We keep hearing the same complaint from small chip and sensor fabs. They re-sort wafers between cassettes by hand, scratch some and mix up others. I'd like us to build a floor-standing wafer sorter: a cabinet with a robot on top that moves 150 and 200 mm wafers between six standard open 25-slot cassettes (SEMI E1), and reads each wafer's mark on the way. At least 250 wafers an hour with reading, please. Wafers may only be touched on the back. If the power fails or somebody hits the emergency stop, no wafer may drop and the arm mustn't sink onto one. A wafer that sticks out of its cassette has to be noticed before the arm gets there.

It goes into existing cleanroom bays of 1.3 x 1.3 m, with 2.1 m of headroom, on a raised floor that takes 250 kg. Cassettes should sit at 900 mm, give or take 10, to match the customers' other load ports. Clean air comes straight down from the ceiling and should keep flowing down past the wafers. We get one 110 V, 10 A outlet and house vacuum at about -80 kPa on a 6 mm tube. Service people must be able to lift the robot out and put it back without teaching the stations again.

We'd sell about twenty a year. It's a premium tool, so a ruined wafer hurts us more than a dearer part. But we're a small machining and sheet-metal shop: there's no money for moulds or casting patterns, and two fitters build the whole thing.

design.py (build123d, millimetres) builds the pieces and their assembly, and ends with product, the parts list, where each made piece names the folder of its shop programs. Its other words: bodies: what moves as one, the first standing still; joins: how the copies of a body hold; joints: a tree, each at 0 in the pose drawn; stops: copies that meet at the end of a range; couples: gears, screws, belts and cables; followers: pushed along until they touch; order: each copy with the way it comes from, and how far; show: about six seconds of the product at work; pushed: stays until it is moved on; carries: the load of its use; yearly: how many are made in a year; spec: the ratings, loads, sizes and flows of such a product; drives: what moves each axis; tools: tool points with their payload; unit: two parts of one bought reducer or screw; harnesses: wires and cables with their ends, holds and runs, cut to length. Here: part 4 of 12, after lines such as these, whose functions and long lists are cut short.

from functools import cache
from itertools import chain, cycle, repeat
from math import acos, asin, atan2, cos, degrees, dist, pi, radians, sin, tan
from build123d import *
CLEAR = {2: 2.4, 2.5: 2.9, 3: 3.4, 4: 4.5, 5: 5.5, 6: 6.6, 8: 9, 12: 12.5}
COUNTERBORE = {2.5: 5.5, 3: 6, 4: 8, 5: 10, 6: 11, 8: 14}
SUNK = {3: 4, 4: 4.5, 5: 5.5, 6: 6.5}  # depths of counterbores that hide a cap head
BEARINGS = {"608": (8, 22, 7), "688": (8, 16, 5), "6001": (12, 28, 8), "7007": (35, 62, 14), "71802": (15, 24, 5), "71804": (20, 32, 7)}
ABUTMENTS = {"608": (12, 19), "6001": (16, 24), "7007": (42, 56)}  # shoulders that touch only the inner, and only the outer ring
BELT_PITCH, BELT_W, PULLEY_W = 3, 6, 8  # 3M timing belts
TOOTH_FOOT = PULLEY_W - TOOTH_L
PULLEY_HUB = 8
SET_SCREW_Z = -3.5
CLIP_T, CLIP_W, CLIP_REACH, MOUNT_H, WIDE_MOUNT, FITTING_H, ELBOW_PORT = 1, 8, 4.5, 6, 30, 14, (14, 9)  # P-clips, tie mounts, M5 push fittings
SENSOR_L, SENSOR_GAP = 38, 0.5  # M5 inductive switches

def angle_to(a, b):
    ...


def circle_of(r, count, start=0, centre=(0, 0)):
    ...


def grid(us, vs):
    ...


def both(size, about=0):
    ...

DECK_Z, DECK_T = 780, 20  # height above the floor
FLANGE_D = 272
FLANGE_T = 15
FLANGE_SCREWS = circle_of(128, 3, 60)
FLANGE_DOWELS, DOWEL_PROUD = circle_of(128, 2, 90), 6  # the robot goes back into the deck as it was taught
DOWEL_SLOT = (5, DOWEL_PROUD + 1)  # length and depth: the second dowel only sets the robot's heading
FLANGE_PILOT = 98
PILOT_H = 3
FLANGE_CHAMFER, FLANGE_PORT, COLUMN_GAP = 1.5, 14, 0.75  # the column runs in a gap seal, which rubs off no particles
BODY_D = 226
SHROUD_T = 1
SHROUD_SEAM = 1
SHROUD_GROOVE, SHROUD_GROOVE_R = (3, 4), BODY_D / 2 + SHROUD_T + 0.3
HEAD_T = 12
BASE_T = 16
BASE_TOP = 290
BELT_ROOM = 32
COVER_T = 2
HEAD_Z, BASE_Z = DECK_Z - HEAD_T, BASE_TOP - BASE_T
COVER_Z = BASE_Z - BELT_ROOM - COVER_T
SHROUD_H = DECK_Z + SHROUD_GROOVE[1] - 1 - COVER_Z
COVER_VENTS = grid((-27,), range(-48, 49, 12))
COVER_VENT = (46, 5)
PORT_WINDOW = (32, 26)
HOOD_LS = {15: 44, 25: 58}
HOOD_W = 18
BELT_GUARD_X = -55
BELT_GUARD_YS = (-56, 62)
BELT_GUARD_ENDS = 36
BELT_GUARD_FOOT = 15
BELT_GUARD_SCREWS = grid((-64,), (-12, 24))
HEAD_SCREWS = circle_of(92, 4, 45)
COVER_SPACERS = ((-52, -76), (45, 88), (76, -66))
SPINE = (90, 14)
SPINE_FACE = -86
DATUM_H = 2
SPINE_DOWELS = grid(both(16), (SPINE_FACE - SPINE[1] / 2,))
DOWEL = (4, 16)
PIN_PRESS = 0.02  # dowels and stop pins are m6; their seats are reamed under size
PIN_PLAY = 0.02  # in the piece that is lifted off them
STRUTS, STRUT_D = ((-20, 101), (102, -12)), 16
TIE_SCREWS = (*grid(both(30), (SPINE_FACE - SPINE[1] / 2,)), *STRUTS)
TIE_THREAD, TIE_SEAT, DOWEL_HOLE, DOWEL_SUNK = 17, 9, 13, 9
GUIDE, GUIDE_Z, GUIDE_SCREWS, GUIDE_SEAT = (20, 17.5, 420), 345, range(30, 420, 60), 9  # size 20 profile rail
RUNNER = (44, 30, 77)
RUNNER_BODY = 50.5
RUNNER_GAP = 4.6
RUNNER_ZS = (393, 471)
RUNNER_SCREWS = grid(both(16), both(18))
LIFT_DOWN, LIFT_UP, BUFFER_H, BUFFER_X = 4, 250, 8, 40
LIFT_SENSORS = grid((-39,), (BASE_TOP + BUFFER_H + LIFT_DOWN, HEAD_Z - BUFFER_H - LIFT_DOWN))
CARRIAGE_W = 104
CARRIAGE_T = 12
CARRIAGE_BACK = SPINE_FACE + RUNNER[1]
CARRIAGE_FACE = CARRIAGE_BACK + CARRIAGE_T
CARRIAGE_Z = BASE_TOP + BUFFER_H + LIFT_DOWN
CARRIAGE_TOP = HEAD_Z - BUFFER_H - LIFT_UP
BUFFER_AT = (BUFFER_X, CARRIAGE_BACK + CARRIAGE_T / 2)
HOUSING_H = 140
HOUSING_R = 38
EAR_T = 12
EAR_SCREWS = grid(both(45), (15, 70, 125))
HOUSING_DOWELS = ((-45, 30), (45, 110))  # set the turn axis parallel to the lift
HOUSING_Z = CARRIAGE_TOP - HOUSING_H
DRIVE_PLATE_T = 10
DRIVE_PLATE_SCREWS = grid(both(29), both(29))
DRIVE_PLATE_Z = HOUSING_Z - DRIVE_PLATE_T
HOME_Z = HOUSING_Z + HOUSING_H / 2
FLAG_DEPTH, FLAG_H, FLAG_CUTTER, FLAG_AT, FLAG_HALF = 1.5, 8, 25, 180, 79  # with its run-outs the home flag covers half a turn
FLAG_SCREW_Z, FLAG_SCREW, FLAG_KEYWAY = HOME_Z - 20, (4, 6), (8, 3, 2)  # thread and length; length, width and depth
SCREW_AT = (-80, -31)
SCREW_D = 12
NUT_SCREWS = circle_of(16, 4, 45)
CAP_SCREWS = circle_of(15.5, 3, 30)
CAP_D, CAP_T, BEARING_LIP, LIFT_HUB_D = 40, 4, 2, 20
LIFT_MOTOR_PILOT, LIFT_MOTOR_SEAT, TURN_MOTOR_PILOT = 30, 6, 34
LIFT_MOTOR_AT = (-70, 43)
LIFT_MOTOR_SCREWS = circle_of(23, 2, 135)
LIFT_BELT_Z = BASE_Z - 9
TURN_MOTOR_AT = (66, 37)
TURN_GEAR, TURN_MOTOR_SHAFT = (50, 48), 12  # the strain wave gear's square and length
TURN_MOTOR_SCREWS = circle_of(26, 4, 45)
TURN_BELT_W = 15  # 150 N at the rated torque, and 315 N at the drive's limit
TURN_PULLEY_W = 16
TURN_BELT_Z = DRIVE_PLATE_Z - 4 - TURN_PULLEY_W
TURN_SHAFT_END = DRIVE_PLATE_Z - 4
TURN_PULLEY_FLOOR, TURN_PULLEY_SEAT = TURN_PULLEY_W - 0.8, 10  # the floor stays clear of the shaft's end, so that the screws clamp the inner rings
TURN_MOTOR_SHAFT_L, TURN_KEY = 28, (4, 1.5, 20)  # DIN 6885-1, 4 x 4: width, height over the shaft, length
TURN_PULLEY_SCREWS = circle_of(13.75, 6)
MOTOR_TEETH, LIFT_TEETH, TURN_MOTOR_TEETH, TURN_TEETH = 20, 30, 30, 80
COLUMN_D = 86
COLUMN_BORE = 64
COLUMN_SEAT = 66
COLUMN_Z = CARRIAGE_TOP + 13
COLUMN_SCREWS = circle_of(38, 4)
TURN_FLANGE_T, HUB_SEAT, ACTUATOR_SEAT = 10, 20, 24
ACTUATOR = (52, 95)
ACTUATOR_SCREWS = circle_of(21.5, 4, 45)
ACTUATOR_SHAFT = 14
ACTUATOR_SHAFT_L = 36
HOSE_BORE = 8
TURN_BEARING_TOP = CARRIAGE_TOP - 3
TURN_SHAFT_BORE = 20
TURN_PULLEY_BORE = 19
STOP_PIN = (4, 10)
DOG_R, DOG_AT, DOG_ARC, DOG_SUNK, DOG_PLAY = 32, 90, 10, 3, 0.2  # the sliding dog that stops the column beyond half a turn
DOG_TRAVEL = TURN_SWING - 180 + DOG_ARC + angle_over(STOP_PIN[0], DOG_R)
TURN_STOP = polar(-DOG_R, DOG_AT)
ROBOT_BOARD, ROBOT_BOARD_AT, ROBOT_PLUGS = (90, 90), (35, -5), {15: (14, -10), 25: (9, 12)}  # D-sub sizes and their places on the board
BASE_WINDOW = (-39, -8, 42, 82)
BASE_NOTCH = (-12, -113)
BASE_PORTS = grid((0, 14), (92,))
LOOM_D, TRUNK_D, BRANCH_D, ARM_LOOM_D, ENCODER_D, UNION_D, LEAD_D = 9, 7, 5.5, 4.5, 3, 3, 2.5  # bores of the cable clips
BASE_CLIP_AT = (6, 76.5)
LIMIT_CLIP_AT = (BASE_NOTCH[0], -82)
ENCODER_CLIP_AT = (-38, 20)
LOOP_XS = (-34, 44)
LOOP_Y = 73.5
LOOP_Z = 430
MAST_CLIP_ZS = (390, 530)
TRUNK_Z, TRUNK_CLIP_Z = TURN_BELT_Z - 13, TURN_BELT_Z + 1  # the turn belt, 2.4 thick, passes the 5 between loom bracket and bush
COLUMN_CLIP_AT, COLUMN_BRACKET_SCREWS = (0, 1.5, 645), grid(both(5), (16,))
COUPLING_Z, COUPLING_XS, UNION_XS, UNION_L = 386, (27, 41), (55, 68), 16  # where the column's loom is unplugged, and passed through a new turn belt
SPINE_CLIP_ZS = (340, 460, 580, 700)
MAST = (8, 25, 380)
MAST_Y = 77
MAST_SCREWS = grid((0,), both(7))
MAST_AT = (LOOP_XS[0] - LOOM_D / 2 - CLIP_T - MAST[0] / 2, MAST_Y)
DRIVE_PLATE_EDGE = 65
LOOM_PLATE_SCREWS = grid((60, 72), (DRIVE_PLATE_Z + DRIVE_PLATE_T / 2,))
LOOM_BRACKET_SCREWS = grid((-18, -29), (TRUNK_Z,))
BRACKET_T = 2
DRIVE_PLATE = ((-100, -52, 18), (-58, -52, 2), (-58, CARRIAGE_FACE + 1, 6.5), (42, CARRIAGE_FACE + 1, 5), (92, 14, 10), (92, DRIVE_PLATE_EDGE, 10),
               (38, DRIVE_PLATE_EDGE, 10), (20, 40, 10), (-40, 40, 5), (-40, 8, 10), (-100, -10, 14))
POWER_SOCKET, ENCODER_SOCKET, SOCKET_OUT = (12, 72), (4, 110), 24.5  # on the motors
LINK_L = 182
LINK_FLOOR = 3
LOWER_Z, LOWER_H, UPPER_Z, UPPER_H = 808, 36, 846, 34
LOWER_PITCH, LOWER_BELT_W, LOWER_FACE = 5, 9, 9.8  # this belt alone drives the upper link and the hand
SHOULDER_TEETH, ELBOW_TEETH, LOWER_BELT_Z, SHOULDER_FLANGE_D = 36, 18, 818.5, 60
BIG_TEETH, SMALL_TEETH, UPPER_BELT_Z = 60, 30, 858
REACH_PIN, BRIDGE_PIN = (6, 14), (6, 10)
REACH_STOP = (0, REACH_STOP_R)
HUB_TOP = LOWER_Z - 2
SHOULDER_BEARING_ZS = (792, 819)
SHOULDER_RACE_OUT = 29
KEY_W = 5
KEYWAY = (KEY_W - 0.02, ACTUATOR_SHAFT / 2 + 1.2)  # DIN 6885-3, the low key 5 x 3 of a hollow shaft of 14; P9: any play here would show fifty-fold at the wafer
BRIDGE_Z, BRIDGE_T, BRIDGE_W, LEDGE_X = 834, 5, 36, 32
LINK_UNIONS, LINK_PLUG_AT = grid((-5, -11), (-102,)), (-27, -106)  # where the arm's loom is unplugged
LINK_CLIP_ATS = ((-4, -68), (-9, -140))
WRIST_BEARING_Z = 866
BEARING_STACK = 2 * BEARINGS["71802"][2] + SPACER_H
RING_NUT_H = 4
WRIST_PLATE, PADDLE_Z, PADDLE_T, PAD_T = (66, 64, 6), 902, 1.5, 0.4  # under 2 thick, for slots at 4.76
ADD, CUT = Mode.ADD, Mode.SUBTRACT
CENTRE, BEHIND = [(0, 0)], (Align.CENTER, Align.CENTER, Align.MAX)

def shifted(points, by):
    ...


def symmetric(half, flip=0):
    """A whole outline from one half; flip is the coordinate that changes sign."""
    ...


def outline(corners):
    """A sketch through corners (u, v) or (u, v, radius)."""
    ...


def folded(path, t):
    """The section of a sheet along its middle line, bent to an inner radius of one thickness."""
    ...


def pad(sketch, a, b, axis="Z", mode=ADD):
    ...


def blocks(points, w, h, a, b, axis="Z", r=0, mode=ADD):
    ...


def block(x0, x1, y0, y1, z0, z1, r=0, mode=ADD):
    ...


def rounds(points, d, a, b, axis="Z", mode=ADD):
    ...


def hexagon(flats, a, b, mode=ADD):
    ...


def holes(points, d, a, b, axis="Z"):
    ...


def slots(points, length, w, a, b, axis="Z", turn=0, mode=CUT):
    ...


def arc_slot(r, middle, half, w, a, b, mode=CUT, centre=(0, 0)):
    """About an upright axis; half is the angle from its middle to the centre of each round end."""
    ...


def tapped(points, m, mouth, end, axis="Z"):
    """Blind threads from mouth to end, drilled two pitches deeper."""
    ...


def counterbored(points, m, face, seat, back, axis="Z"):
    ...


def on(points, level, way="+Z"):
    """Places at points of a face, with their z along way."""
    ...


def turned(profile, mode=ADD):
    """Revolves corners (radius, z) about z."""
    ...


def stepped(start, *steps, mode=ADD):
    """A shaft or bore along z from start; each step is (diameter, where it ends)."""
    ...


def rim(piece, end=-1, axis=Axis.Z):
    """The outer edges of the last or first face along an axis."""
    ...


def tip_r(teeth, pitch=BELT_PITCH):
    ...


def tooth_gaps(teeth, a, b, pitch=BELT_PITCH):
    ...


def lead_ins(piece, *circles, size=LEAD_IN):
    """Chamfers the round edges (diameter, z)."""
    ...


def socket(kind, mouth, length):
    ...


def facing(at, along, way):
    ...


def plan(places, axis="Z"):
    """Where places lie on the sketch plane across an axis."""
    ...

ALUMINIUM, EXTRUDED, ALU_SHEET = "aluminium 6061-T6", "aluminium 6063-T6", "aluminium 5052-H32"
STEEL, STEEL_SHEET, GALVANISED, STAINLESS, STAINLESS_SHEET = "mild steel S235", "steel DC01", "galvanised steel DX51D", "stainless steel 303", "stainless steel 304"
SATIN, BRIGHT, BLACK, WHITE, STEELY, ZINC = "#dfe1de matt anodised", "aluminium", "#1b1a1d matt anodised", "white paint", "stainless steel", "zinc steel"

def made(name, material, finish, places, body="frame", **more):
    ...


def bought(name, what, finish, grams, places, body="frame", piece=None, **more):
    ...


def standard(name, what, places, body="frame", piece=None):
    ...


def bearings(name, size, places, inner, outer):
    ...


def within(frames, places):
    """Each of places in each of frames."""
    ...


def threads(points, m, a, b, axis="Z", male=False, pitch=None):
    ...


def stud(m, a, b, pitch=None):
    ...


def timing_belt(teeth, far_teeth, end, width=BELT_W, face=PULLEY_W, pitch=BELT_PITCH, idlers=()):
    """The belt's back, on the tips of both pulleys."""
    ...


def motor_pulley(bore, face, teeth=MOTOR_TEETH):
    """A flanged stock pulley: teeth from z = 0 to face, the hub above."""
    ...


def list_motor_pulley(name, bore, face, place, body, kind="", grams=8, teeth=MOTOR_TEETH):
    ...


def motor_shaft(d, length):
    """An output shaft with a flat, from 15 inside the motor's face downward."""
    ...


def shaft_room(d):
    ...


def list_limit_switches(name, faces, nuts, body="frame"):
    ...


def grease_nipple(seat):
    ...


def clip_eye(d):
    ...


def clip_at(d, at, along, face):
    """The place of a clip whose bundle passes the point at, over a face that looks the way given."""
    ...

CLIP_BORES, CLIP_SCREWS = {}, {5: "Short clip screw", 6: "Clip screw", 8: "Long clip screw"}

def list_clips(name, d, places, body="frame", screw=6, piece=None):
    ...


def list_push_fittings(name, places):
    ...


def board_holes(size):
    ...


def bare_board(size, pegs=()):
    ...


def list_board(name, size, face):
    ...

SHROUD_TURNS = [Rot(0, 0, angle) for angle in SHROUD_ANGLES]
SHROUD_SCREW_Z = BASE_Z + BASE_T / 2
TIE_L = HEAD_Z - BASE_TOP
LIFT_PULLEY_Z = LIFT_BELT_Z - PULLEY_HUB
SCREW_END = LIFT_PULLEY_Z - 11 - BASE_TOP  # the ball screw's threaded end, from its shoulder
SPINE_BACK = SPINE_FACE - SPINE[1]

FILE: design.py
SPINE_CLIPS = [clip_at(LEAD_D, (BASE_NOTCH[0], SPINE_BACK - clip_eye(LEAD_D)[1], z), "-Z", "-Y") for z in SPINE_CLIP_ZS]
MAST_CLIPS = [clip_at(LOOM_D, (LOOP_XS[0], LOOP_Y, z), "+Z", "+X") for z in MAST_CLIP_ZS]
BASE_CLIP = clip_at(TRUNK_D, (*BASE_CLIP_AT, BASE_Z - clip_eye(TRUNK_D)[1]), "-X", "-Z")
LIMIT_CLIP = clip_at(LEAD_D, (*LIMIT_CLIP_AT, BASE_Z - clip_eye(LEAD_D)[1]), "-Y", "-Z")
ENCODER_CLIP = clip_at(ENCODER_D, (*ENCODER_CLIP_AT, BASE_Z - clip_eye(ENCODER_D)[1]), "+Y", "-Z")


def shroud_threads(z):
    with Locations(*within(SHROUD_TURNS, on([(0, z)], BODY_D / 2, "+X"))):
        Cylinder(1.5, 2 * 8, mode=CUT)


def motor_slots(at, toward, pilot, screws, m, seat, t):
    """The motor slides 1 each way to tension its belt."""
    for points, w, depth in (([at], pilot, t), (shifted(screws, at), COUNTERBORE[m], seat), (shifted(screws, at), CLEAR[m], t)):
        slots(points, w + 2, w, 0, depth, turn=angle_to(at, toward))


def make_robot_flange():
    t, (w, depth) = FLANGE_T, SHROUD_GROOVE
    with BuildPart() as piece:
        rounds(CENTRE, FLANGE_D, 0, t)
        chamfer(rim(piece), FLANGE_CHAMFER)
        rounds(CENTRE, FLANGE_PILOT - 0.08, -PILOT_H, 0)
        holes(CENTRE, COLUMN_D + 2 * COLUMN_GAP, -PILOT_H, t)
        lead_ins(piece, (FLANGE_PILOT - 0.08, -PILOT_H), (COLUMN_D + 2 * COLUMN_GAP, -PILOT_H))
        counterbored(FLANGE_SCREWS, 6, t, t - SUNK[6], 0)
        tapped(HEAD_SCREWS, 5, 0, 10)
        holes(FLANGE_DOWELS[:1], DOWEL[0] + PIN_PLAY, 0, DOWEL_PROUD + 3)
        slots(FLANGE_DOWELS[1:], DOWEL_SLOT[0], DOWEL[0] + PIN_PLAY, 0, DOWEL_SLOT[1], turn=angle_to(*FLANGE_DOWELS))
        turned(shifted([(0, 0), (0, depth), (-w, depth), (-w, 0)], (SHROUD_GROOVE_R, 0)), CUT)  # holds the shroud's upper edge
        holes([SCREW_AT], FLANGE_PORT, 0, t)  # reaches the lift screw's end
    return piece.part


def make_flange_plug():
    with BuildPart() as piece:
        stepped(-6, (FLANGE_PORT + 0.2, 0), (FLANGE_PORT + 1, 0.6))
    return piece.part


def make_head_plate():
    t = HEAD_T
    with BuildPart() as piece:
        rounds(CENTRE, BODY_D, 0, t)
        holes(CENTRE, FLANGE_PILOT, 0, t)
        holes([SCREW_AT], BEARINGS["608"][1], t - BEARINGS["608"][2], t)
        holes([SCREW_AT], ABUTMENTS["608"][1], 0, t)
        counterbored(TIE_SCREWS, 6, t, t - SUNK[6], 0)
        holes(HEAD_SCREWS, CLEAR[5], 0, t)
        holes([BUFFER_AT], 4, 0, t)
        holes(SPINE_DOWELS, DOWEL[0], 0, t)
        lead_ins(piece, (BEARINGS["608"][1], t))
    return piece.part


def make_base_plate():
    t = BASE_T
    with BuildPart() as piece:
        rounds(CENTRE, BODY_D, 0, t)
        holes([SCREW_AT], BEARINGS["608"][1], BEARING_LIP, t)
        holes([SCREW_AT], ABUTMENTS["608"][1], 0, BEARING_LIP)
        tapped(shifted(CAP_SCREWS, SCREW_AT), 3, t, t - 9)
        lead_ins(piece, (BEARINGS["608"][1], t))
        block(*BASE_WINDOW, 0, t, r=6, mode=CUT)
        slots([BASE_NOTCH], 26, 12, 0, t, turn=90)  # for the limit switches' leads
        holes(BASE_PORTS, 5, 0, t)  # vacuum passes between two fittings
        holes(SPINE_DOWELS, DOWEL[0], 0, t)
        holes(shifted(MAST_SCREWS, MAST_AT), CLEAR[4], 0, t)
        tapped(plan([BASE_CLIP, LIMIT_CLIP, ENCODER_CLIP]), 3, 0, 8)
        motor_slots(LIFT_MOTOR_AT, SCREW_AT, LIFT_MOTOR_PILOT, LIFT_MOTOR_SCREWS, 4, LIFT_MOTOR_SEAT, t)
        counterbored(TIE_SCREWS, 6, 0, TIE_SEAT, t)
        holes([BUFFER_AT, *COVER_SPACERS], 4, 0, t)
        tapped(shifted(board_holes(ROBOT_BOARD), ROBOT_BOARD_AT), 3, 0, 8)
        shroud_threads(t / 2)
    return piece.part


def make_spine():
    w, t = SPINE
    ends = [(x, 0) for x, _ in TIE_SCREWS[:2]]
    with BuildPart() as piece:
        blocks(CENTRE, w, t, 0, TIE_L)
        block(GUIDE[0] / 2, w / 2, t / 2, t / 2 + DATUM_H, 0, TIE_L)  # the rail's datum edge
        holes([(0, GUIDE_Z - BASE_TOP + z) for z in GUIDE_SCREWS], 5, *both(t / 2), "Y")
        holes(shifted(LIFT_SENSORS, (0, -BASE_TOP)), 5, *both(t / 2), "Y")
        tapped(ends, 6, 0, TIE_THREAD)
        tapped(ends, 6, TIE_L, TIE_L - TIE_THREAD)
        for a, b in ((0, DOWEL_HOLE), (TIE_L - DOWEL_HOLE, TIE_L)):
            holes([(x, 0) for x, _ in SPINE_DOWELS], DOWEL[0] - PIN_PRESS, a, b)
        tapped(shifted(plan(SPINE_CLIPS, "Y"), (0, -BASE_TOP)), 3, -t / 2, 8 - t / 2, "Y")
    return piece.part


def make_strut():
    with BuildPart() as piece:
        rounds(CENTRE, STRUT_D, 0, TIE_L)
        tapped(CENTRE, 6, 0, TIE_THREAD)
        tapped(CENTRE, 6, TIE_L, TIE_L - TIE_THREAD)
    return piece.part


def make_loom_mast():
    """The standing leg of the lift's cable loop rolls against its +x face."""
    t, w, h = MAST
    with BuildPart() as piece:
        blocks(CENTRE, t, w, 0, h)
        tapped(MAST_SCREWS, 4, 0, 12)
        holes(shifted(plan(MAST_CLIPS, "X"), (-MAST_Y, -BASE_TOP)), 3, *both(t / 2), "X")
    return piece.part


def make_lift_rail():
    w, h, length = GUIDE
    with BuildPart() as piece:
        pad(outline(symmetric([(w / 2, 0), (w / 2, 6), (w / 2 - 3, 9), (w / 2 - 3, 11), (w / 2, 14), (w / 2, h)])), 0, length)
        counterbored(grid((0,), GUIDE_SCREWS), 5, h, GUIDE_SEAT, 0, "Y")
    return piece.part


def make_lift_runner():
    w, h, length = RUNNER
    side = GUIDE[0] / 2 + 0.04
    with BuildPart() as piece:
        block(*both(w / 2), RUNNER_GAP, h, *both(RUNNER_BODY / 2))
        block(*both(w / 2 - 0.5), RUNNER_GAP, h - 0.5, *both(length / 2 - 2))  # the balls return in these caps
        block(*both(w / 2 - 2), RUNNER_GAP, h - 2, *both(length / 2))  # wipers
        grease_nipple(Pos(0, h - 6, length / 2))
        pad(outline(symmetric([(side, 0), (side, 6), (side - 3, 9), (side - 3, 11), (side, 14), (side, GUIDE[1] + 0.04)])), *both(length / 2), mode=CUT)
        holes(RUNNER_SCREWS, 5, h - 8, h, "Y")
    return piece.part


def make_lift_buffer():
    with BuildPart() as piece:
        stepped(-8, (4, 0), (12, BUFFER_H))
    return piece.part


def make_ball_screw():
    with BuildPart() as piece:
        stepped(SCREW_END, (8, 0), (SCREW_D, TIE_L + HEAD_T - 7.5), (8, TIE_L + HEAD_T + 2))
    return piece.part


def make_ball_nut():
    with BuildPart() as piece:
        stepped(0, (40, 10), (24, 37), (22, 40))  # flange, body and wiper
        grease_nipple(on([(0, 5)], 19.5, "+Y")[0])
        holes(CENTRE, SCREW_D + 0.1, 0, 40)
        holes(NUT_SCREWS, CLEAR[4], 0, 10)
    return piece.part


def make_bearing_cap():
    with BuildPart() as piece:
        rounds(CENTRE, CAP_D, 0, CAP_T)
        holes(CENTRE, ABUTMENTS["608"][1], 0, CAP_T)
        holes(CAP_SCREWS, CLEAR[3], 0, CAP_T)
    return piece.part


def shaft_pulley(teeth, bore, hub, neck, neck_top):
    """Teeth above z = 0, a hub with a set screw below, and a neck that bears on an inner ring."""
    with BuildPart() as piece:
        stepped(-PULLEY_HUB, (hub, TOOTH_FOOT), (2 * tip_r(teeth), PULLEY_W), (neck, neck_top))
        holes(CENTRE, bore, -PULLEY_HUB, neck_top)
        lead_ins(piece, (bore, neck_top), size=0.3)
        holes([(0, SET_SCREW_Z)], 3, 0, hub, "X")
        tooth_gaps(teeth, TOOTH_FOOT, PULLEY_W)
    return piece.part


def make_lift_pulley():
    return shaft_pulley(LIFT_TEETH, BEARINGS["608"][0], LIFT_HUB_D, ABUTMENTS["608"][0], BASE_Z + BEARING_LIP - LIFT_BELT_Z)


def motor_sockets(side):
    """The mouths of a servo motor's power and encoder sockets, which open toward its flange."""
    return [facing((side * out, *at), "+Y", "-Z") for out, at in ((SOCKET_OUT, POWER_SOCKET), (SOCKET_OUT - 1.5, ENCODER_SOCKET))]


def servo_sockets(side, power):
    for kind, mouth in zip((power, "JST GH 5"), motor_sockets(side)):
        socket(kind, mouth, 12)


def make_lift_motor():
    with BuildPart() as piece:
        blocks(CENTRE, 40, 40, 0, 125, r=4)
        rounds(CENTRE, LIFT_MOTOR_PILOT - 0.05, -2.5, 0)
        holes(LIFT_MOTOR_SCREWS, 4, 0, 8)
        servo_sockets(1, "Micro-Fit 2x3")
        shaft_room(8)
    return piece.part


def make_lift_motor_shaft():
    return motor_shaft(8, 25)


def make_lift_motor_pulley():
    return motor_pulley(8, PULLEY_W)


def make_lift_belt():
    return timing_belt(LIFT_TEETH, MOTOR_TEETH, (LIFT_MOTOR_AT[0] - SCREW_AT[0], LIFT_MOTOR_AT[1] - SCREW_AT[1]))


def make_shroud():
    """One of two half shells. With its two screws out it sinks from the flange's groove and the deck's bore, and comes off with the robot in place."""
    with BuildPart() as piece:
        rounds(CENTRE, BODY_D + 2 * SHROUD_T, 0, SHROUD_H)
        holes(CENTRE, BODY_D, 0, SHROUD_H)
        block(-BODY_D, SHROUD_SEAM / 2, *both(BODY_D), 0, SHROUD_H, mode=CUT)
        with Locations(*within(SHROUD_TURNS[:2], on([(0, SHROUD_SCREW_Z - COVER_Z)], BODY_D / 2, "+X"))):
            Cylinder(CLEAR[3] / 2, 6, mode=CUT)
    return piece.part


def stand_off(d, length):
    """A pillar with an M4 thread in its foot and an M4 stud on top."""
    with BuildPart() as piece:
        stepped(0, (d, length), (3, length + 1.5), (4, length + 6))
        lead_ins(piece, (4, length + 6))
        tapped(CENTRE, 4, 0, 11)
    return piece.part


def make_cover_spacer():
    return stand_off(8, BELT_ROOM)


def make_bottom_cover():
    with BuildPart() as piece:
        rounds(CENTRE, BODY_D - 1, 0, COVER_T)
        holes(COVER_SPACERS, CLEAR[4], 0, COVER_T)
        blocks(BASE_PORTS, *PORT_WINDOW, 0, COVER_T, r=8, mode=CUT)  # two fingers reach the fittings
        for pins, at in ROBOT_PLUGS.items():  # the hoods of the two D-sub plugs pass
            blocks(shifted([at], ROBOT_BOARD_AT), HOOD_LS[pins], HOOD_W, 0, COVER_T, r=2, mode=CUT)
        slots(COVER_VENTS, *COVER_VENT, 0, COVER_T)  # let out the air that the column pumps
        holes(BELT_GUARD_SCREWS, CLEAR[3], 0, COVER_T)
    return piece.part


def make_belt_guard():
    """Stands on the bottom cover, and keeps fingers and leads from the lift belt."""
    t, x, (near, far), top = BRACKET_T, BELT_GUARD_X, BELT_GUARD_YS, BELT_ROOM - 1
    relief = 2.5 * t
    with BuildPart() as piece:
        pad(folded([(x - BELT_GUARD_ENDS, near), (x, near), (x, far), (x - BELT_GUARD_ENDS, far)], t), relief, top)
        pad(folded([(x - BELT_GUARD_FOOT, t / 2), (x, t / 2), (x, top)], t), near + relief, far - relief, "Y")
        holes(BELT_GUARD_SCREWS, 3, 0, t)
    return piece.part


def make_robot_board():
    return bare_board(ROBOT_BOARD, pegs=[*grid(both(2.4, -6), (-39.8,)), (-39.8, -16)])  # of the Micro-Fit sockets


LIFT_SCREW, LIFT_MOTOR = Pos(*SCREW_AT), Pos(*LIFT_MOTOR_AT)
LIFT_SERVO, LIFT_GUIDE, LIFT_BALL_SCREW = "servo motor 48 V 100 W, flange 40, with encoder and spring brake", "profile rail guide size 20, 420 long, two runners", "ball screw 12 x 10 with flanged nut, ends machined"

made("Robot flange", ALUMINIUM, SATIN, Pos(0, 0, DECK_Z))
standard("Robot flange screw", "ISO4762 M6x20", on(FLANGE_SCREWS, DECK_Z + FLANGE_T - SUNK[6]))
standard("Flange dowel", "ISO2338 4x16", on(FLANGE_DOWELS, DECK_Z + DOWEL_PROUD, "-Z"), piece="Dowel")
bought("Flange plug", "blanking plug 14", "#b4c0c8 plastic", 1, Pos(*SCREW_AT, DECK_Z + FLANGE_T), material="LDPE")
made("Head plate", ALUMINIUM, BRIGHT, Pos(0, 0, HEAD_Z))
standard("Head plate screw", "ISO4762 M5x20", on(HEAD_SCREWS, HEAD_Z, "-Z"), piece="Cap screw M5x20")
made("Base plate", ALUMINIUM, BRIGHT, Pos(0, 0, BASE_Z), threads=threads(COVER_SPACERS, 4, 0, BASE_T))
made("Spine", ALUMINIUM, BRIGHT, Pos(0, SPINE_FACE - SPINE[1] / 2, BASE_TOP), threads=threads(shifted(LIFT_SENSORS, (0, -BASE_TOP)), 5, *both(SPINE[1] / 2), "Y", pitch=0.5))
list_limit_switches("Lift", on(LIFT_SENSORS, CARRIAGE_BACK - SENSOR_GAP, "-Y"), on(LIFT_SENSORS, SPINE_FACE, "+Y"))
made("Strut", ALUMINIUM, BRIGHT, on(STRUTS, BASE_TOP))
standard("Spine dowel", "ISO2338 4x16", on(SPINE_DOWELS, BASE_TOP + DOWEL_SUNK, "-Z") + on(SPINE_DOWELS, HEAD_Z - DOWEL_SUNK))
made("Loom mast", ALUMINIUM, BRIGHT, Pos(*MAST_AT, BASE_TOP))
standard("Loom mast screw", "ISO4762 M4x25", on(shifted(MAST_SCREWS, MAST_AT), BASE_Z, "-Z"))
list_clips("Mast clip", LOOM_D, MAST_CLIPS, screw=8)
list_clips("Base clip", TRUNK_D, BASE_CLIP, screw=8)
list_clips("Encoder clip", ENCODER_D, ENCODER_CLIP, screw=8)
list_clips("Lead clip", LEAD_D, [*SPINE_CLIPS, LIMIT_CLIP], screw=8)
list_push_fittings("Robot port", on(BASE_PORTS, BASE_TOP) + on(BASE_PORTS, BASE_Z, "-Z"))
standard("Upper tie screw", "ISO4762 M6x20", on(TIE_SCREWS, DECK_Z - SUNK[6]), piece="Tie screw")
standard("Lower tie screw", "ISO4762 M6x20", on(TIE_SCREWS, BASE_Z + TIE_SEAT, "-Z"), piece="Tie screw")
bought("Lift rail", LIFT_GUIDE, STEELY, 930, Pos(0, SPINE_FACE, GUIDE_Z))
standard("Lift rail screw", "ISO4762 M5x20", on([(0, GUIDE_Z + z) for z in GUIDE_SCREWS], SPINE_FACE + GUIDE_SEAT, "+Y"), piece="Cap screw M5x20")
bought("Lift runner", LIFT_GUIDE, STEELY, 300, [Pos(0, SPINE_FACE, z) * Rot(0, turn, 0) for z, turn in zip(RUNNER_ZS, (180, 0))], "carriage", threads=threads(RUNNER_SCREWS, 5, RUNNER[1], RUNNER[1] - 8, "Y"))
bought("Lift buffer", "rubber buffer 12 x 8 with stud M4", "black rubber", 3, on([BUFFER_AT], BASE_TOP) + on([BUFFER_AT], HEAD_Z, "-Z"), threads=stud(4, 0, -8))
bought("Ball screw", LIFT_BALL_SCREW, STEELY, 390, LIFT_SCREW * Pos(0, 0, BASE_TOP), "lift screw", threads=stud(8, LIFT_PULLEY_Z + 2 - BASE_TOP, SCREW_END))
bought("Ball nut", LIFT_BALL_SCREW, STEELY, 160, LIFT_SCREW * Pos(0, 0, HOUSING_Z), "carriage")
standard("Ball nut screw", "ISO4762 M4x20", within(LIFT_SCREW, on(NUT_SCREWS, HOUSING_Z + 10)), "carriage")
bearings("Lift bearing", "608", [LIFT_SCREW * Pos(0, 0, z) for z in (BASE_Z + BEARING_LIP, BASE_TOP - BEARINGS["608"][2], DECK_Z - BEARINGS["608"][2])], "lift screw", "frame")
made("Bearing cap", ALUMINIUM, BRIGHT, LIFT_SCREW * Pos(0, 0, BASE_TOP))
standard("Bearing cap screw", "ISO4762 M3x10", within(LIFT_SCREW, on(CAP_SCREWS, BASE_TOP + CAP_T)), piece="Cap screw M3x10")
made("Lift pulley", ALUMINIUM, BRIGHT, LIFT_SCREW * Pos(0, 0, LIFT_BELT_Z), "lift screw")
standard("Lift pulley set screw", "ISO4026 M3x5", within(LIFT_SCREW, on([(0, LIFT_BELT_Z + SET_SCREW_Z)], 9, "+X")), "lift screw", piece="Pulley set screw")
standard("Lift pulley nut", "ISO7040 M8", on([SCREW_AT], LIFT_PULLEY_Z, "-Z"), "lift screw")
bought("Lift motor", LIFT_SERVO, "black paint", 690, LIFT_MOTOR * Pos(0, 0, BASE_TOP), threads=threads(LIFT_MOTOR_SCREWS, 4, 0, 8))
bought("Lift motor shaft", LIFT_SERVO, STEELY, 18, LIFT_MOTOR * Pos(0, 0, BASE_TOP), "lift rotor")
standard("Lift motor screw", "ISO4762 M4x16", within(LIFT_MOTOR, on(LIFT_MOTOR_SCREWS, BASE_Z + LIFT_MOTOR_SEAT, "-Z")), piece="Cap screw M4x16")
list_motor_pulley("Lift motor", 8, PULLEY_W, LIFT_MOTOR * Pos(0, 0, LIFT_BELT_Z), "lift rotor")
bought("Lift belt", "timing belt 225-3M-6", "black rubber", 4, LIFT_SCREW * Pos(0, 0, LIFT_BELT_Z), material="rubber")
made("Shroud", ALU_SHEET, BRIGHT, [Pos(0, 0, COVER_Z) * Rot(0, 0, angle) for angle in (0, 180)])
standard("Shroud screw", "ISO7380 M3x6", within(SHROUD_TURNS, on([(0, SHROUD_SCREW_Z)], BODY_D / 2 + SHROUD_T, "+X")))
made("Cover spacer", ALUMINIUM, BRIGHT, on(COVER_SPACERS, BASE_Z - BELT_ROOM), threads=stud(4, BELT_ROOM + 1.5, BELT_ROOM + 6))
made("Bottom cover", ALU_SHEET, BRIGHT, Pos(0, 0, COVER_Z))
standard("Bottom cover screw", "ISO7380 M4x10", on(COVER_SPACERS, COVER_Z, "-Z"), piece="Button screw M4x10")
made("Belt guard", STAINLESS_SHEET, STEELY, Pos(0, 0, COVER_Z + COVER_T))
standard("Belt guard screw", "ISO7380 M3x5", on(BELT_GUARD_SCREWS, COVER_Z, "-Z"))
list_board("Robot board", ROBOT_BOARD, on([ROBOT_BOARD_AT], BASE_Z, "-Z")[0])


# ================================================================ robot: carriage and column
CARRIAGE_BOLTS = [p for z in RUNNER_ZS for p in shifted(RUNNER_SCREWS, (0, z))]
AXIS_CLIP = clip_at(TRUNK_D, (0, 0, TRUNK_Z), "-Z", "+X")
TRUNK_CLIP = clip_at(TRUNK_D, (LOOP_XS[1] + 1, LOOP_Y - (LOOM_D - TRUNK_D) / 2, TRUNK_CLIP_Z), "-Z", "+Y")
LOOP_CLIP = clip_at(LOOM_D, (LOOP_XS[1], LOOP_Y, LOOP_Z), "-Z", "+Y")
HOUSING_CLIP = clip_at(BRANCH_D, (18, HOUSING_R + clip_eye(BRANCH_D)[1], LOOP_Z - 25), "+Z", "+Y")
LOOM_PLATE_T = LOOP_Y - clip_eye(LOOM_D)[1] - DRIVE_PLATE_EDGE
HOSE_UNIONS = [(x, DRIVE_PLATE_EDGE + LOOM_PLATE_T + clip_eye(UNION_D)[1], COUPLING_Z) for x in UNION_XS]
UNION_CLIPS = [clip_at(UNION_D, at, "-Z", "+Y") for at in HOSE_UNIONS]
COLUMN_CLIP, REACH_MOTOR_BACK = clip_at(TRUNK_D, COLUMN_CLIP_AT, "+Z", "-Y"), DECK_Z - ACTUATOR[1]
TURN_SPACER_Z = HOUSING_Z + BEARINGS["7007"][2]
DOG_Z = TURN_BELT_Z + TURN_PULLEY_W - DOG_SUNK


def make_carriage_plate():
    t = CARRIAGE_T
    with BuildPart() as piece:
        block(*both(CARRIAGE_W / 2), 0, t, 0, CARRIAGE_TOP - CARRIAGE_Z)
        block(RUNNER[0] / 2, CARRIAGE_W / 2, -DATUM_H, 0, 0, CARRIAGE_TOP - CARRIAGE_Z)  # the runners' datum edge
        holes(shifted(LOOM_BRACKET_SCREWS, (0, -CARRIAGE_Z)), 4, 0, t, "Y")
        counterbored(shifted(CARRIAGE_BOLTS, (0, -CARRIAGE_Z)), 5, t, t - SUNK[5], 0, "Y")
        holes(shifted(EAR_SCREWS, (0, HOUSING_Z - CARRIAGE_Z)), 5, -DATUM_H, t, "Y")
        holes(shifted(HOUSING_DOWELS, (0, HOUSING_Z - CARRIAGE_Z)), DOWEL[0] - PIN_PRESS, -DATUM_H, t, "Y")
    return piece.part


def make_turn_housing():
    seat = BEARINGS["7007"][1]
    ear, h = CARRIAGE_FACE + EAR_T, HOUSING_H
    with BuildPart() as piece:
        pad(outline(symmetric([(CARRIAGE_W / 2, CARRIAGE_FACE), (CARRIAGE_W / 2, ear), (HOUSING_R, ear), (HOUSING_R, HOUSING_R)])), 0, h)
        stepped(0, (seat, TURN_BEARING_TOP - HOUSING_Z), (ABUTMENTS["7007"][1], h), mode=CUT)  # one bore for both bearings
        lead_ins(piece, (seat, 0))
        tapped(shifted(plan([HOUSING_CLIP], "Y"), (0, -HOUSING_Z)), 3, HOUSING_R, HOUSING_R - 5, "Y")
        holes(EAR_SCREWS, CLEAR[5], CARRIAGE_FACE, ear, "Y")
        holes(HOUSING_DOWELS, DOWEL[0] + PIN_PLAY, CARRIAGE_FACE, ear, "Y")
        tapped(DRIVE_PLATE_SCREWS, 5, 0, 14)
        holes([(0, h / 2)], 5, 0, HOUSING_R, "Y")
        holes([(0, FLAG_SCREW_Z - HOUSING_Z)], CLEAR[FLAG_SCREW[0]], 0, HOUSING_R, "Y")
    return piece.part


def make_turn_spacer():
    """Between the outer rings; the home switch looks through one hole, and the flag's screw goes in through the other."""
    _, seat, width = BEARINGS["7007"]
    h = TURN_BEARING_TOP - width - TURN_SPACER_Z
    with BuildPart() as piece:
        rounds(CENTRE, seat - 0.15, 0, h)
        holes(CENTRE, seat - 7, 0, h)
        holes([(0, z - TURN_SPACER_Z) for z in (HOME_Z, FLAG_SCREW_Z)], 8, 0, seat, "Y")
    return piece.part


def make_turn_inner_spacer():
    """Clamped between the inner rings, and lapped to length together with the outer spacer.
    Its relief is the home flag: one edge marks zero, and the switch tells on which side of it the column stands."""
    bore, _, width = BEARINGS["7007"]
    d, h = ABUTMENTS["7007"][0], TURN_BEARING_TOP - width - TURN_SPACER_Z
    with BuildPart() as piece:
        rounds(CENTRE, d, 0, h)
        holes(CENTRE, bore + 0.1, 0, h)
        arc_slot((d + FLAG_CUTTER) / 2 - FLAG_DEPTH, FLAG_AT, FLAG_HALF, FLAG_CUTTER, *both(FLAG_H / 2, HOME_Z - TURN_SPACER_Z))
        holes([(0, FLAG_SCREW_Z - TURN_SPACER_Z)], FLAG_SCREW[0], 0, d, "Y")
    return piece.part


def make_flag_screw():
    """Keys the flag to the turn shaft; its cone bears on both edges of the keyway, at z = 0."""
    (m, length), seat = FLAG_SCREW, FLAG_KEYWAY[1] / 2
    tip = m / 8 - seat
    with BuildPart() as piece:
        turned([(0, tip), (m / 8, tip), (m / 2, m / 2 - seat), (m / 2, tip + length), (0, tip + length)])
        hexagon(m / 2, tip + length - m / 2, tip + length, CUT)
    return piece.part


def make_column_bracket():
    """Hangs under the reach motor, and holds the loom so that the turn's twist stops short of the plugs."""
    t, (x, face, z) = BRACKET_T, COLUMN_CLIP.position - (0, 0, REACH_MOTOR_BACK)
    with BuildPart() as piece:
        pad(folded([(COLUMN_BRACKET_SCREWS[0][1] + 5, -t / 2), (face + t / 2, -t / 2), (face + t / 2, z - 6)], t), -13, 13, "X")
        holes(COLUMN_BRACKET_SCREWS, CLEAR[3], -t, 0)
        holes([(x, z)], 3, face, face + t, "Y")
    return piece.part


def make_hose_union(barb=2.4):
    with BuildPart() as piece:
        stepped(-UNION_L / 2, (1.8, -CLIP_W / 2), (UNION_D, CLIP_W / 2), (barb, UNION_L / 2))
        holes(CENTRE, 1.1, *both(UNION_L / 2))
    return piece.part


def make_loom_bracket():
    """Holds the loom on the turn axis, under the hollow shaft."""
    t = BRACKET_T
    web, foot = AXIS_CLIP.position.X - t / 2, CARRIAGE_FACE + t / 2
    with BuildPart() as piece:
        pad(folded([(LOOM_BRACKET_SCREWS[1][0] - 7, foot), (web, foot), (web, 4)], t), -7, 7)
        holes(shifted(LOOM_BRACKET_SCREWS, (0, -TRUNK_Z)), CLEAR[4], CARRIAGE_FACE, CARRIAGE_FACE + t, "Y")
        holes([(AXIS_CLIP.position.Y, 0)], 3, *both(t / 2, web), "X")
    return piece.part


def make_loom_plate():
    """Carries the moving end of the lift's cable loop; the plug pairs lie on its arm."""
    left, low = LOOP_XS[1] + 3, TRUNK_CLIP_Z - 7
    arm = [(left, COUPLING_Z, 2), (COUPLING_XS[0], COUPLING_Z, 2), (COUPLING_XS[0], COUPLING_Z - 10, 2), (left, COUPLING_Z - 10, 2)]
    with BuildPart() as piece:
        pad(outline([(left, low, 2), (left + 13, low, 2), (left + 32, DRIVE_PLATE_Z - 2, 3), (left + 32, COUPLING_Z + 6, 3), (left + 13, LOOP_Z + 7, 2), (left, LOOP_Z + 7, 2), *arm]), 0, LOOM_PLATE_T, "Y")
        holes(LOOM_PLATE_SCREWS, CLEAR[4], 0, LOOM_PLATE_T, "Y")
        holes(plan([TRUNK_CLIP, LOOP_CLIP, *UNION_CLIPS], "Y"), 3, 0, LOOM_PLATE_T, "Y")
    return piece.part


def make_drive_plate():
    t = DRIVE_PLATE_T
    with BuildPart() as piece:
        pad(outline(DRIVE_PLATE), 0, t)
        holes(CENTRE, ABUTMENTS["7007"][1], 0, t)
        counterbored(DRIVE_PLATE_SCREWS, 5, 0, SUNK[5], t)
        holes([SCREW_AT], SCREW_D + 2, 0, t)
        holes(shifted(NUT_SCREWS, SCREW_AT), 4, 0, t)
        holes([TURN_STOP], STOP_PIN[0] - PIN_PRESS, 0, t)
        tapped(shifted(LOOM_PLATE_SCREWS, (0, -DRIVE_PLATE_Z)), 4, DRIVE_PLATE_EDGE, DRIVE_PLATE_EDGE - 8, "Y")
        motor_slots(TURN_MOTOR_AT, (0, 0), TURN_MOTOR_PILOT, TURN_MOTOR_SCREWS, 4, SUNK[4], t)
    return piece.part


def make_turn_shaft():
    """z = 0 is the face that carries the column."""
    end = TURN_SHAFT_END - COLUMN_Z
    with BuildPart() as piece:
        stepped(end, (BEARINGS["7007"][0], TURN_BEARING_TOP - COLUMN_Z), (ABUTMENTS["7007"][0], -TURN_FLANGE_T), (COLUMN_D, 0), (COLUMN_SEAT - 0.06, PILOT_H))
        holes(CENTRE, TURN_SHAFT_BORE, end, PILOT_H)
        lead_ins(piece, (BEARINGS["7007"][0], end), (COLUMN_SEAT - 0.06, PILOT_H))
        lead_ins(piece, (TURN_SHAFT_BORE, PILOT_H), size=2)
        counterbored(COLUMN_SCREWS, 4, -TURN_FLANGE_T, SUNK[4] - TURN_FLANGE_T, 0)
        tapped(TURN_PULLEY_SCREWS, 3, end, end + 9)
        slots([(0, FLAG_SCREW_Z - COLUMN_Z)], *FLAG_KEYWAY[:2], BEARINGS["7007"][0] / 2 - FLAG_KEYWAY[2], HOUSING_R, "Y", turn=90)
    return piece.part


def make_turn_pulley():
    top, floor = HOUSING_Z - TURN_BELT_Z, TURN_PULLEY_FLOOR
    with BuildPart() as piece:
        stepped(0, (2 * tip_r(TURN_TEETH), TURN_PULLEY_W), (ABUTMENTS["7007"][0], top))
        stepped(0, (TURN_PULLEY_BORE, floor), (BEARINGS["7007"][0] + 0.04, top), mode=CUT)
        lead_ins(piece, (BEARINGS["7007"][0] + 0.04, top), (TURN_PULLEY_BORE, 0))
        counterbored(TURN_PULLEY_SCREWS, 3, 0, TURN_PULLEY_SEAT, floor)
        arc_slot(DOG_R, DOG_AT, DOG_ARC + DOG_TRAVEL, STOP_PIN[0] + DOG_PLAY / 2, TURN_PULLEY_W - DOG_SUNK, TURN_PULLEY_W)
        tooth_gaps(TURN_TEETH, 0, TURN_PULLEY_W)
    return piece.part


def make_stop_dog():
    """Lies in the turn pulley's groove; the drive plate's pin pushes it along until it meets the groove's end."""
    with BuildPart() as piece:
        arc_slot(DOG_R, DOG_AT, DOG_ARC, STOP_PIN[0], 0, DRIVE_PLATE_Z - DOG_PLAY - DOG_Z, ADD)
    return piece.part

def make_turn_bush():
    """Lines the mouth of the hollow shaft, where the loom twists; four barbed fingers snap behind the pulley."""
    r, h = TURN_PULLEY_BORE / 2, TURN_PULLEY_FLOOR
    with BuildPart() as piece:
        turned([(r - 1.5, -1), (r + 1, -1), (r + 1, 0), (r - 0.05, 0), (r - 0.05, h), (r + 0.45, h), (r - 0.3, h + 3), (r - 1.5, h + 3)])
        blocks(circle_of(r, 4), 4, 4, 2, h + 3, mode=CUT)
    return piece.part


def make_turn_motor():
    """The gear's output bearing takes the belt's pull: 315 N and 9.5 N m at the drive's limit."""
    square, length = TURN_GEAR
    with BuildPart() as piece:
        rounds(CENTRE, TURN_MOTOR_PILOT - 0.05, -2, 0)
        blocks(CENTRE, square, square, 0, length, r=5)
        blocks(CENTRE, 40, 40, length, 132, r=4)
        holes(TURN_MOTOR_SCREWS, 4, 0, 8)
        servo_sockets(-1, "Micro-Fit 2x2")
        shaft_room(TURN_MOTOR_SHAFT)
    return piece.part


def make_turn_motor_shaft():
    w, proud, length = TURN_KEY
    with BuildPart() as piece:
        add(motor_shaft(TURN_MOTOR_SHAFT, TURN_MOTOR_SHAFT_L))
        block(-TURN_MOTOR_SHAFT / 2 - proud, 0, *both(w / 2), 1 - TURN_MOTOR_SHAFT_L, 1 + length - TURN_MOTOR_SHAFT_L)  # key
    return piece.part


def make_turn_motor_pulley():
    w, proud, _ = TURN_KEY
    with BuildPart() as piece:
        add(motor_pulley(TURN_MOTOR_SHAFT, TURN_PULLEY_W, TURN_MOTOR_TEETH))
        block(-TURN_MOTOR_SHAFT / 2 - proud - 0.3, 0, *both(w / 2), -1, 2 * TURN_PULLEY_W, mode=CUT)  # keyway P9; the set screw only holds it along the shaft
    return piece.part


def make_turn_belt():
    return timing_belt(TURN_TEETH, TURN_MOTOR_TEETH, TURN_MOTOR_AT, TURN_BELT_W, TURN_PULLEY_W)


def make_column():
    h = DECK_Z - COLUMN_Z
    with BuildPart() as piece:
        rounds(CENTRE, COLUMN_D, 0, h)
        stepped(0, (COLUMN_SEAT, PILOT_H + 1), (COLUMN_BORE, h - PILOT_H - 1), (COLUMN_SEAT, h), mode=CUT)
        lead_ins(piece, (COLUMN_SEAT, 0), (COLUMN_SEAT, h))
        tapped(COLUMN_SCREWS, 4, 0, 13)
        tapped(COLUMN_SCREWS, 4, h, h - 13)
    return piece.part


def make_shoulder_hub():
    """The column's cap, with the pulley that the lower belt runs round."""
    _, seat, width = BEARINGS["71804"]
    cap, belt, lip = HUB_TOP - DECK_Z, LOWER_BELT_Z - DECK_Z, SHOULDER_BEARING_ZS[1] + width - DECK_Z
    top = belt + LOWER_FACE
    with BuildPart() as piece:
        stepped(-PILOT_H, (COLUMN_SEAT - 0.06, 0), (COLUMN_D, cap), (SHOULDER_FLANGE_D, belt), (2 * tip_r(SHOULDER_TEETH, LOWER_PITCH), top))
        stepped(-PILOT_H, (ACTUATOR[0] + 2, 0), (seat, lip), (SHOULDER_RACE_OUT, top), mode=CUT)
        lead_ins(piece, (COLUMN_SEAT - 0.06, -PILOT_H), (seat, 0))
        counterbored(COLUMN_SCREWS, 4, cap, HUB_SEAT, 0)
        counterbored(ACTUATOR_SCREWS, 3, top, ACTUATOR_SEAT, 0)
        holes([REACH_STOP], REACH_PIN[0] - PIN_PRESS, top - 12, top)
        tooth_gaps(SHOULDER_TEETH, belt, top, LOWER_PITCH)
    return piece.part


REACH_SOCKETS = {name: (kind, facing((x, 0, -ACTUATOR[1] - 3), "+Y", "-Z")) for name, kind, x in (("reach power", "Micro-Fit 2x2", 14), ("reach encoder", "JST GH 5", -14))}


def make_reach_motor():
    d, length = ACTUATOR
    with BuildPart() as piece:
        stepped(-length, (d - 6, -40), (d, 0), (BEARINGS["71804"][1] - 0.05, PILOT_H))
        stepped(-length, (HOSE_BORE + 1, -20.1), (ACTUATOR_SHAFT + 0.1, -15.05), (24.1, -4.95), (ACTUATOR_SHAFT + 0.1, PILOT_H), mode=CUT)
        holes(ACTUATOR_SCREWS, 3, -8, 0)
        holes(COLUMN_BRACKET_SCREWS, 3, -length, 6 - length)
        for kind, mouth in REACH_SOCKETS.values():
            socket(kind, mouth, 8)
    return piece.part


def make_reach_motor_shaft():
    with BuildPart() as piece:
        stepped(-20, (ACTUATOR_SHAFT, -15), (24, -5), (ACTUATOR_SHAFT - 0.02, ACTUATOR_SHAFT_L))
        block(5, KEYWAY[1] - 0.1, *both(KEY_W / 2), 14, ACTUATOR_SHAFT_L - 2)  # key; it bears above the shoulder shaft's thread relief
        holes(CENTRE, HOSE_BORE, -20, ACTUATOR_SHAFT_L)
    return piece.part


TURN_MOTOR = Pos(*TURN_MOTOR_AT)
TURN_SERVO = "servo motor 48 V 50 W, 6000 rpm, battery-free multi-turn absolute encoder, strain wave gear size 14, 30:1, no backlash, output bearing 550 N and 13 N m"
REACH_SERVO = "hollow-shaft servo actuator 48 V 50 W, strain wave 50:1, absolute encoder"

made("Carriage plate", ALUMINIUM, BRIGHT, Pos(0, CARRIAGE_BACK, CARRIAGE_Z), "carriage")
standard("Carriage screw", "ISO4762 M5x12", on(CARRIAGE_BOLTS, CARRIAGE_FACE - SUNK[5], "+Y"), "carriage")
made("Turn housing", ALUMINIUM, BRIGHT, Pos(0, 0, HOUSING_Z), "carriage", threads=threads([(0, HOUSING_H / 2)], 5, HOUSING_R, HOUSING_R - 10, "Y", pitch=0.5))
list_limit_switches("Turn", on([(0, HOME_Z)], ABUTMENTS["7007"][0] / 2 + SENSOR_GAP, "+Y"), on([(0, HOME_Z)], HOUSING_R, "+Y"), "carriage")
standard("Turn housing screw", "ISO4762 M5x20", on(shifted(EAR_SCREWS, (0, HOUSING_Z)), CARRIAGE_FACE + EAR_T, "+Y"), "carriage")
standard("Housing dowel", "ISO2338 4x16", on(shifted(HOUSING_DOWELS, (0, HOUSING_Z)), CARRIAGE_FACE + DOWEL_PROUD, "-Y"), "carriage", "Dowel")
made("Drive plate", ALUMINIUM, BRIGHT, Pos(0, 0, DRIVE_PLATE_Z), "carriage")
standard("Drive plate screw", "ISO4762 M5x16", on(DRIVE_PLATE_SCREWS, DRIVE_PLATE_Z + SUNK[5], "-Z"), "carriage")
bearings("Turn bearing", "7007", on(CENTRE, TURN_SPACER_Z, "-Z") + on(CENTRE, TURN_BEARING_TOP, "-Z"), "column", "carriage")
made("Turn spacer", ALUMINIUM, BRIGHT, Pos(0, 0, TURN_SPACER_Z), "carriage")
made("Turn inner spacer", ALUMINIUM, BRIGHT, Pos(0, 0, TURN_SPACER_Z), "column")
bought("Flag screw", "set screw with cone point ISO 4027 M4 x 6", STEELY, 0.4, on([(0, FLAG_SCREW_Z)], BEARINGS["7007"][0] / 2, "+Y"), "column", threads=stud(FLAG_SCREW[0], 5, 0.5))
made("Loom bracket", STAINLESS_SHEET, STEELY, Pos(0, 0, TRUNK_Z), "carriage")
standard("Loom bracket screw", "ISO4762 M4x10", on(LOOM_BRACKET_SCREWS, CARRIAGE_FACE + BRACKET_T, "+Y"), "carriage")
made("Loom plate", ALU_SHEET, BRIGHT, Pos(0, DRIVE_PLATE_EDGE), "carriage")
standard("Loom plate screw", "ISO7380 M4x10", on(LOOM_PLATE_SCREWS, DRIVE_PLATE_EDGE + LOOM_PLATE_T, "+Y"), "carriage", piece="Button screw M4x10")
list_clips("Trunk clip", TRUNK_D, [AXIS_CLIP, TRUNK_CLIP], "carriage")
list_clips("Loop clip", LOOM_D, LOOP_CLIP, "carriage")
bought("Hose union", "reducing barb union, 3 to 2 mm tube", STEELY, 0.5, [Pos(*at) for at in HOSE_UNIONS], "carriage")
list_clips("Union clip", UNION_D, UNION_CLIPS, "carriage")
list_clips("Housing clip", BRANCH_D, HOUSING_CLIP, "carriage")
made("Turn shaft", STAINLESS, STEELY, Pos(0, 0, COLUMN_Z), "column")
made("Turn pulley", ALUMINIUM, BRIGHT, Pos(0, 0, TURN_BELT_Z), "column")
standard("Turn pulley screw", "ISO4762 M3x12", on(TURN_PULLEY_SCREWS, TURN_BELT_Z + TURN_PULLEY_SEAT, "-Z"), "column", piece="Cap screw M3x12")
made("Stop dog", STAINLESS, STEELY, Pos(0, 0, DOG_Z), "stop dog")
standard("Turn stop pin", "ISO2338 4x10", Pos(*TURN_STOP, DOG_Z + DOG_SUNK + DOG_PLAY), "carriage")
bought("Turn bush", "nylon snap bush 19 x 16 x 19", "white plastic", 1, Pos(0, 0, TURN_BELT_Z), "column", material="PA6")
bought("Turn motor", TURN_SERVO, "black paint", 730, TURN_MOTOR * Pos(0, 0, HOUSING_Z), "carriage", threads=threads(TURN_MOTOR_SCREWS, 4, 0, 8))
bought("Turn motor shaft", TURN_SERVO, STEELY, 42, TURN_MOTOR * Pos(0, 0, HOUSING_Z), "turn rotor")
standard("Turn motor screw", "ISO4762 M4x12", within(TURN_MOTOR, on(TURN_MOTOR_SCREWS, DRIVE_PLATE_Z + SUNK[4], "-Z")), "carriage", piece="Cap screw M4x12")
list_motor_pulley("Turn motor", TURN_MOTOR_SHAFT, TURN_PULLEY_W, TURN_MOTOR * Pos(0, 0, TURN_BELT_Z), "turn rotor", " with keyway, grooves without backlash, steel", 72, TURN_MOTOR_TEETH)
bought("Turn belt", "high-torque timing belt 324-3M-15, glass cord", "black rubber", 7, Pos(0, 0, TURN_BELT_Z), "carriage", material="rubber")
made("Column", ALUMINIUM, SATIN, Pos(0, 0, COLUMN_Z), "column")
standard("Column screw", "ISO4762 M4x16", on(COLUMN_SCREWS, COLUMN_Z - TURN_FLANGE_T + SUNK[4], "-Z"), "column", piece="Cap screw M4x16")
made("Shoulder hub", ALUMINIUM, SATIN, Pos(0, 0, DECK_Z), "column")
standard("Shoulder hub screw", "ISO4762 M4x30", on(COLUMN_SCREWS, DECK_Z + HUB_SEAT), "column")
bought("Reach motor", REACH_SERVO, "black paint", 620, Pos(0, 0, DECK_Z), "column", threads=threads(ACTUATOR_SCREWS, 3, 0, -8) + threads(COLUMN_BRACKET_SCREWS, 3, -ACTUATOR[1], 6 - ACTUATOR[1]))
bought("Reach motor shaft", REACH_SERVO, STEELY, 60, Pos(0, 0, DECK_Z), "lower link")
standard("Reach motor screw", "ISO4762 M3x30", on(ACTUATOR_SCREWS, DECK_Z + ACTUATOR_SEAT), "column")
made("Column bracket", STAINLESS_SHEET, STEELY, Pos(0, 0, REACH_MOTOR_BACK), "column")
standard("Column bracket screw", "ISO7380 M3x6", on(COLUMN_BRACKET_SCREWS, REACH_MOTOR_BACK - BRACKET_T, "-Z"), "column", CLIP_SCREWS[6])
list_clips("Column clip", TRUNK_D, COLUMN_CLIP, "column")
standard("Reach stop pin", "ISO2338 6x14", on([REACH_STOP], BRIDGE_Z - 1, "-Z"), "column")


# ================================================================ robot: arm
ELBOW = (0, -LINK_L)
SHOULDER_NUT_Z = SHOULDER_BEARING_ZS[0] - RING_NUT_H
SHOULDER_SPACER_Z = SHOULDER_BEARING_ZS[0] + BEARINGS["71804"][2]
ELBOW_NUT_Z, WRIST_NUT_Z = UPPER_BELT_Z + PULLEY_W - RING_NUT_H, WRIST_BEARING_Z + BEARING_STACK
LOWER_FLOOR, UPPER_FLOOR, WRIST_Z = LOWER_Z + LINK_FLOOR, UPPER_Z + LINK_FLOOR, PADDLE_Z + PADDLE_T
SPOOL_Z = ELBOW_NUT_Z + RING_NUT_H + 1
LINK_CLIPS = [clip_at(ARM_LOOM_D, (*at, LOWER_FLOOR + clip_eye(ARM_LOOM_D)[1]), "-Y", "+Z") for at in LINK_CLIP_ATS]
LINK_UNION_Z = LOWER_FLOOR + clip_eye(UNION_D)[1]
LINK_UNION_CLIPS = [clip_at(UNION_D, (*at, LINK_UNION_Z), along, "+Z") for at, along in zip(LINK_UNIONS, ("+Y", "-Y"))]
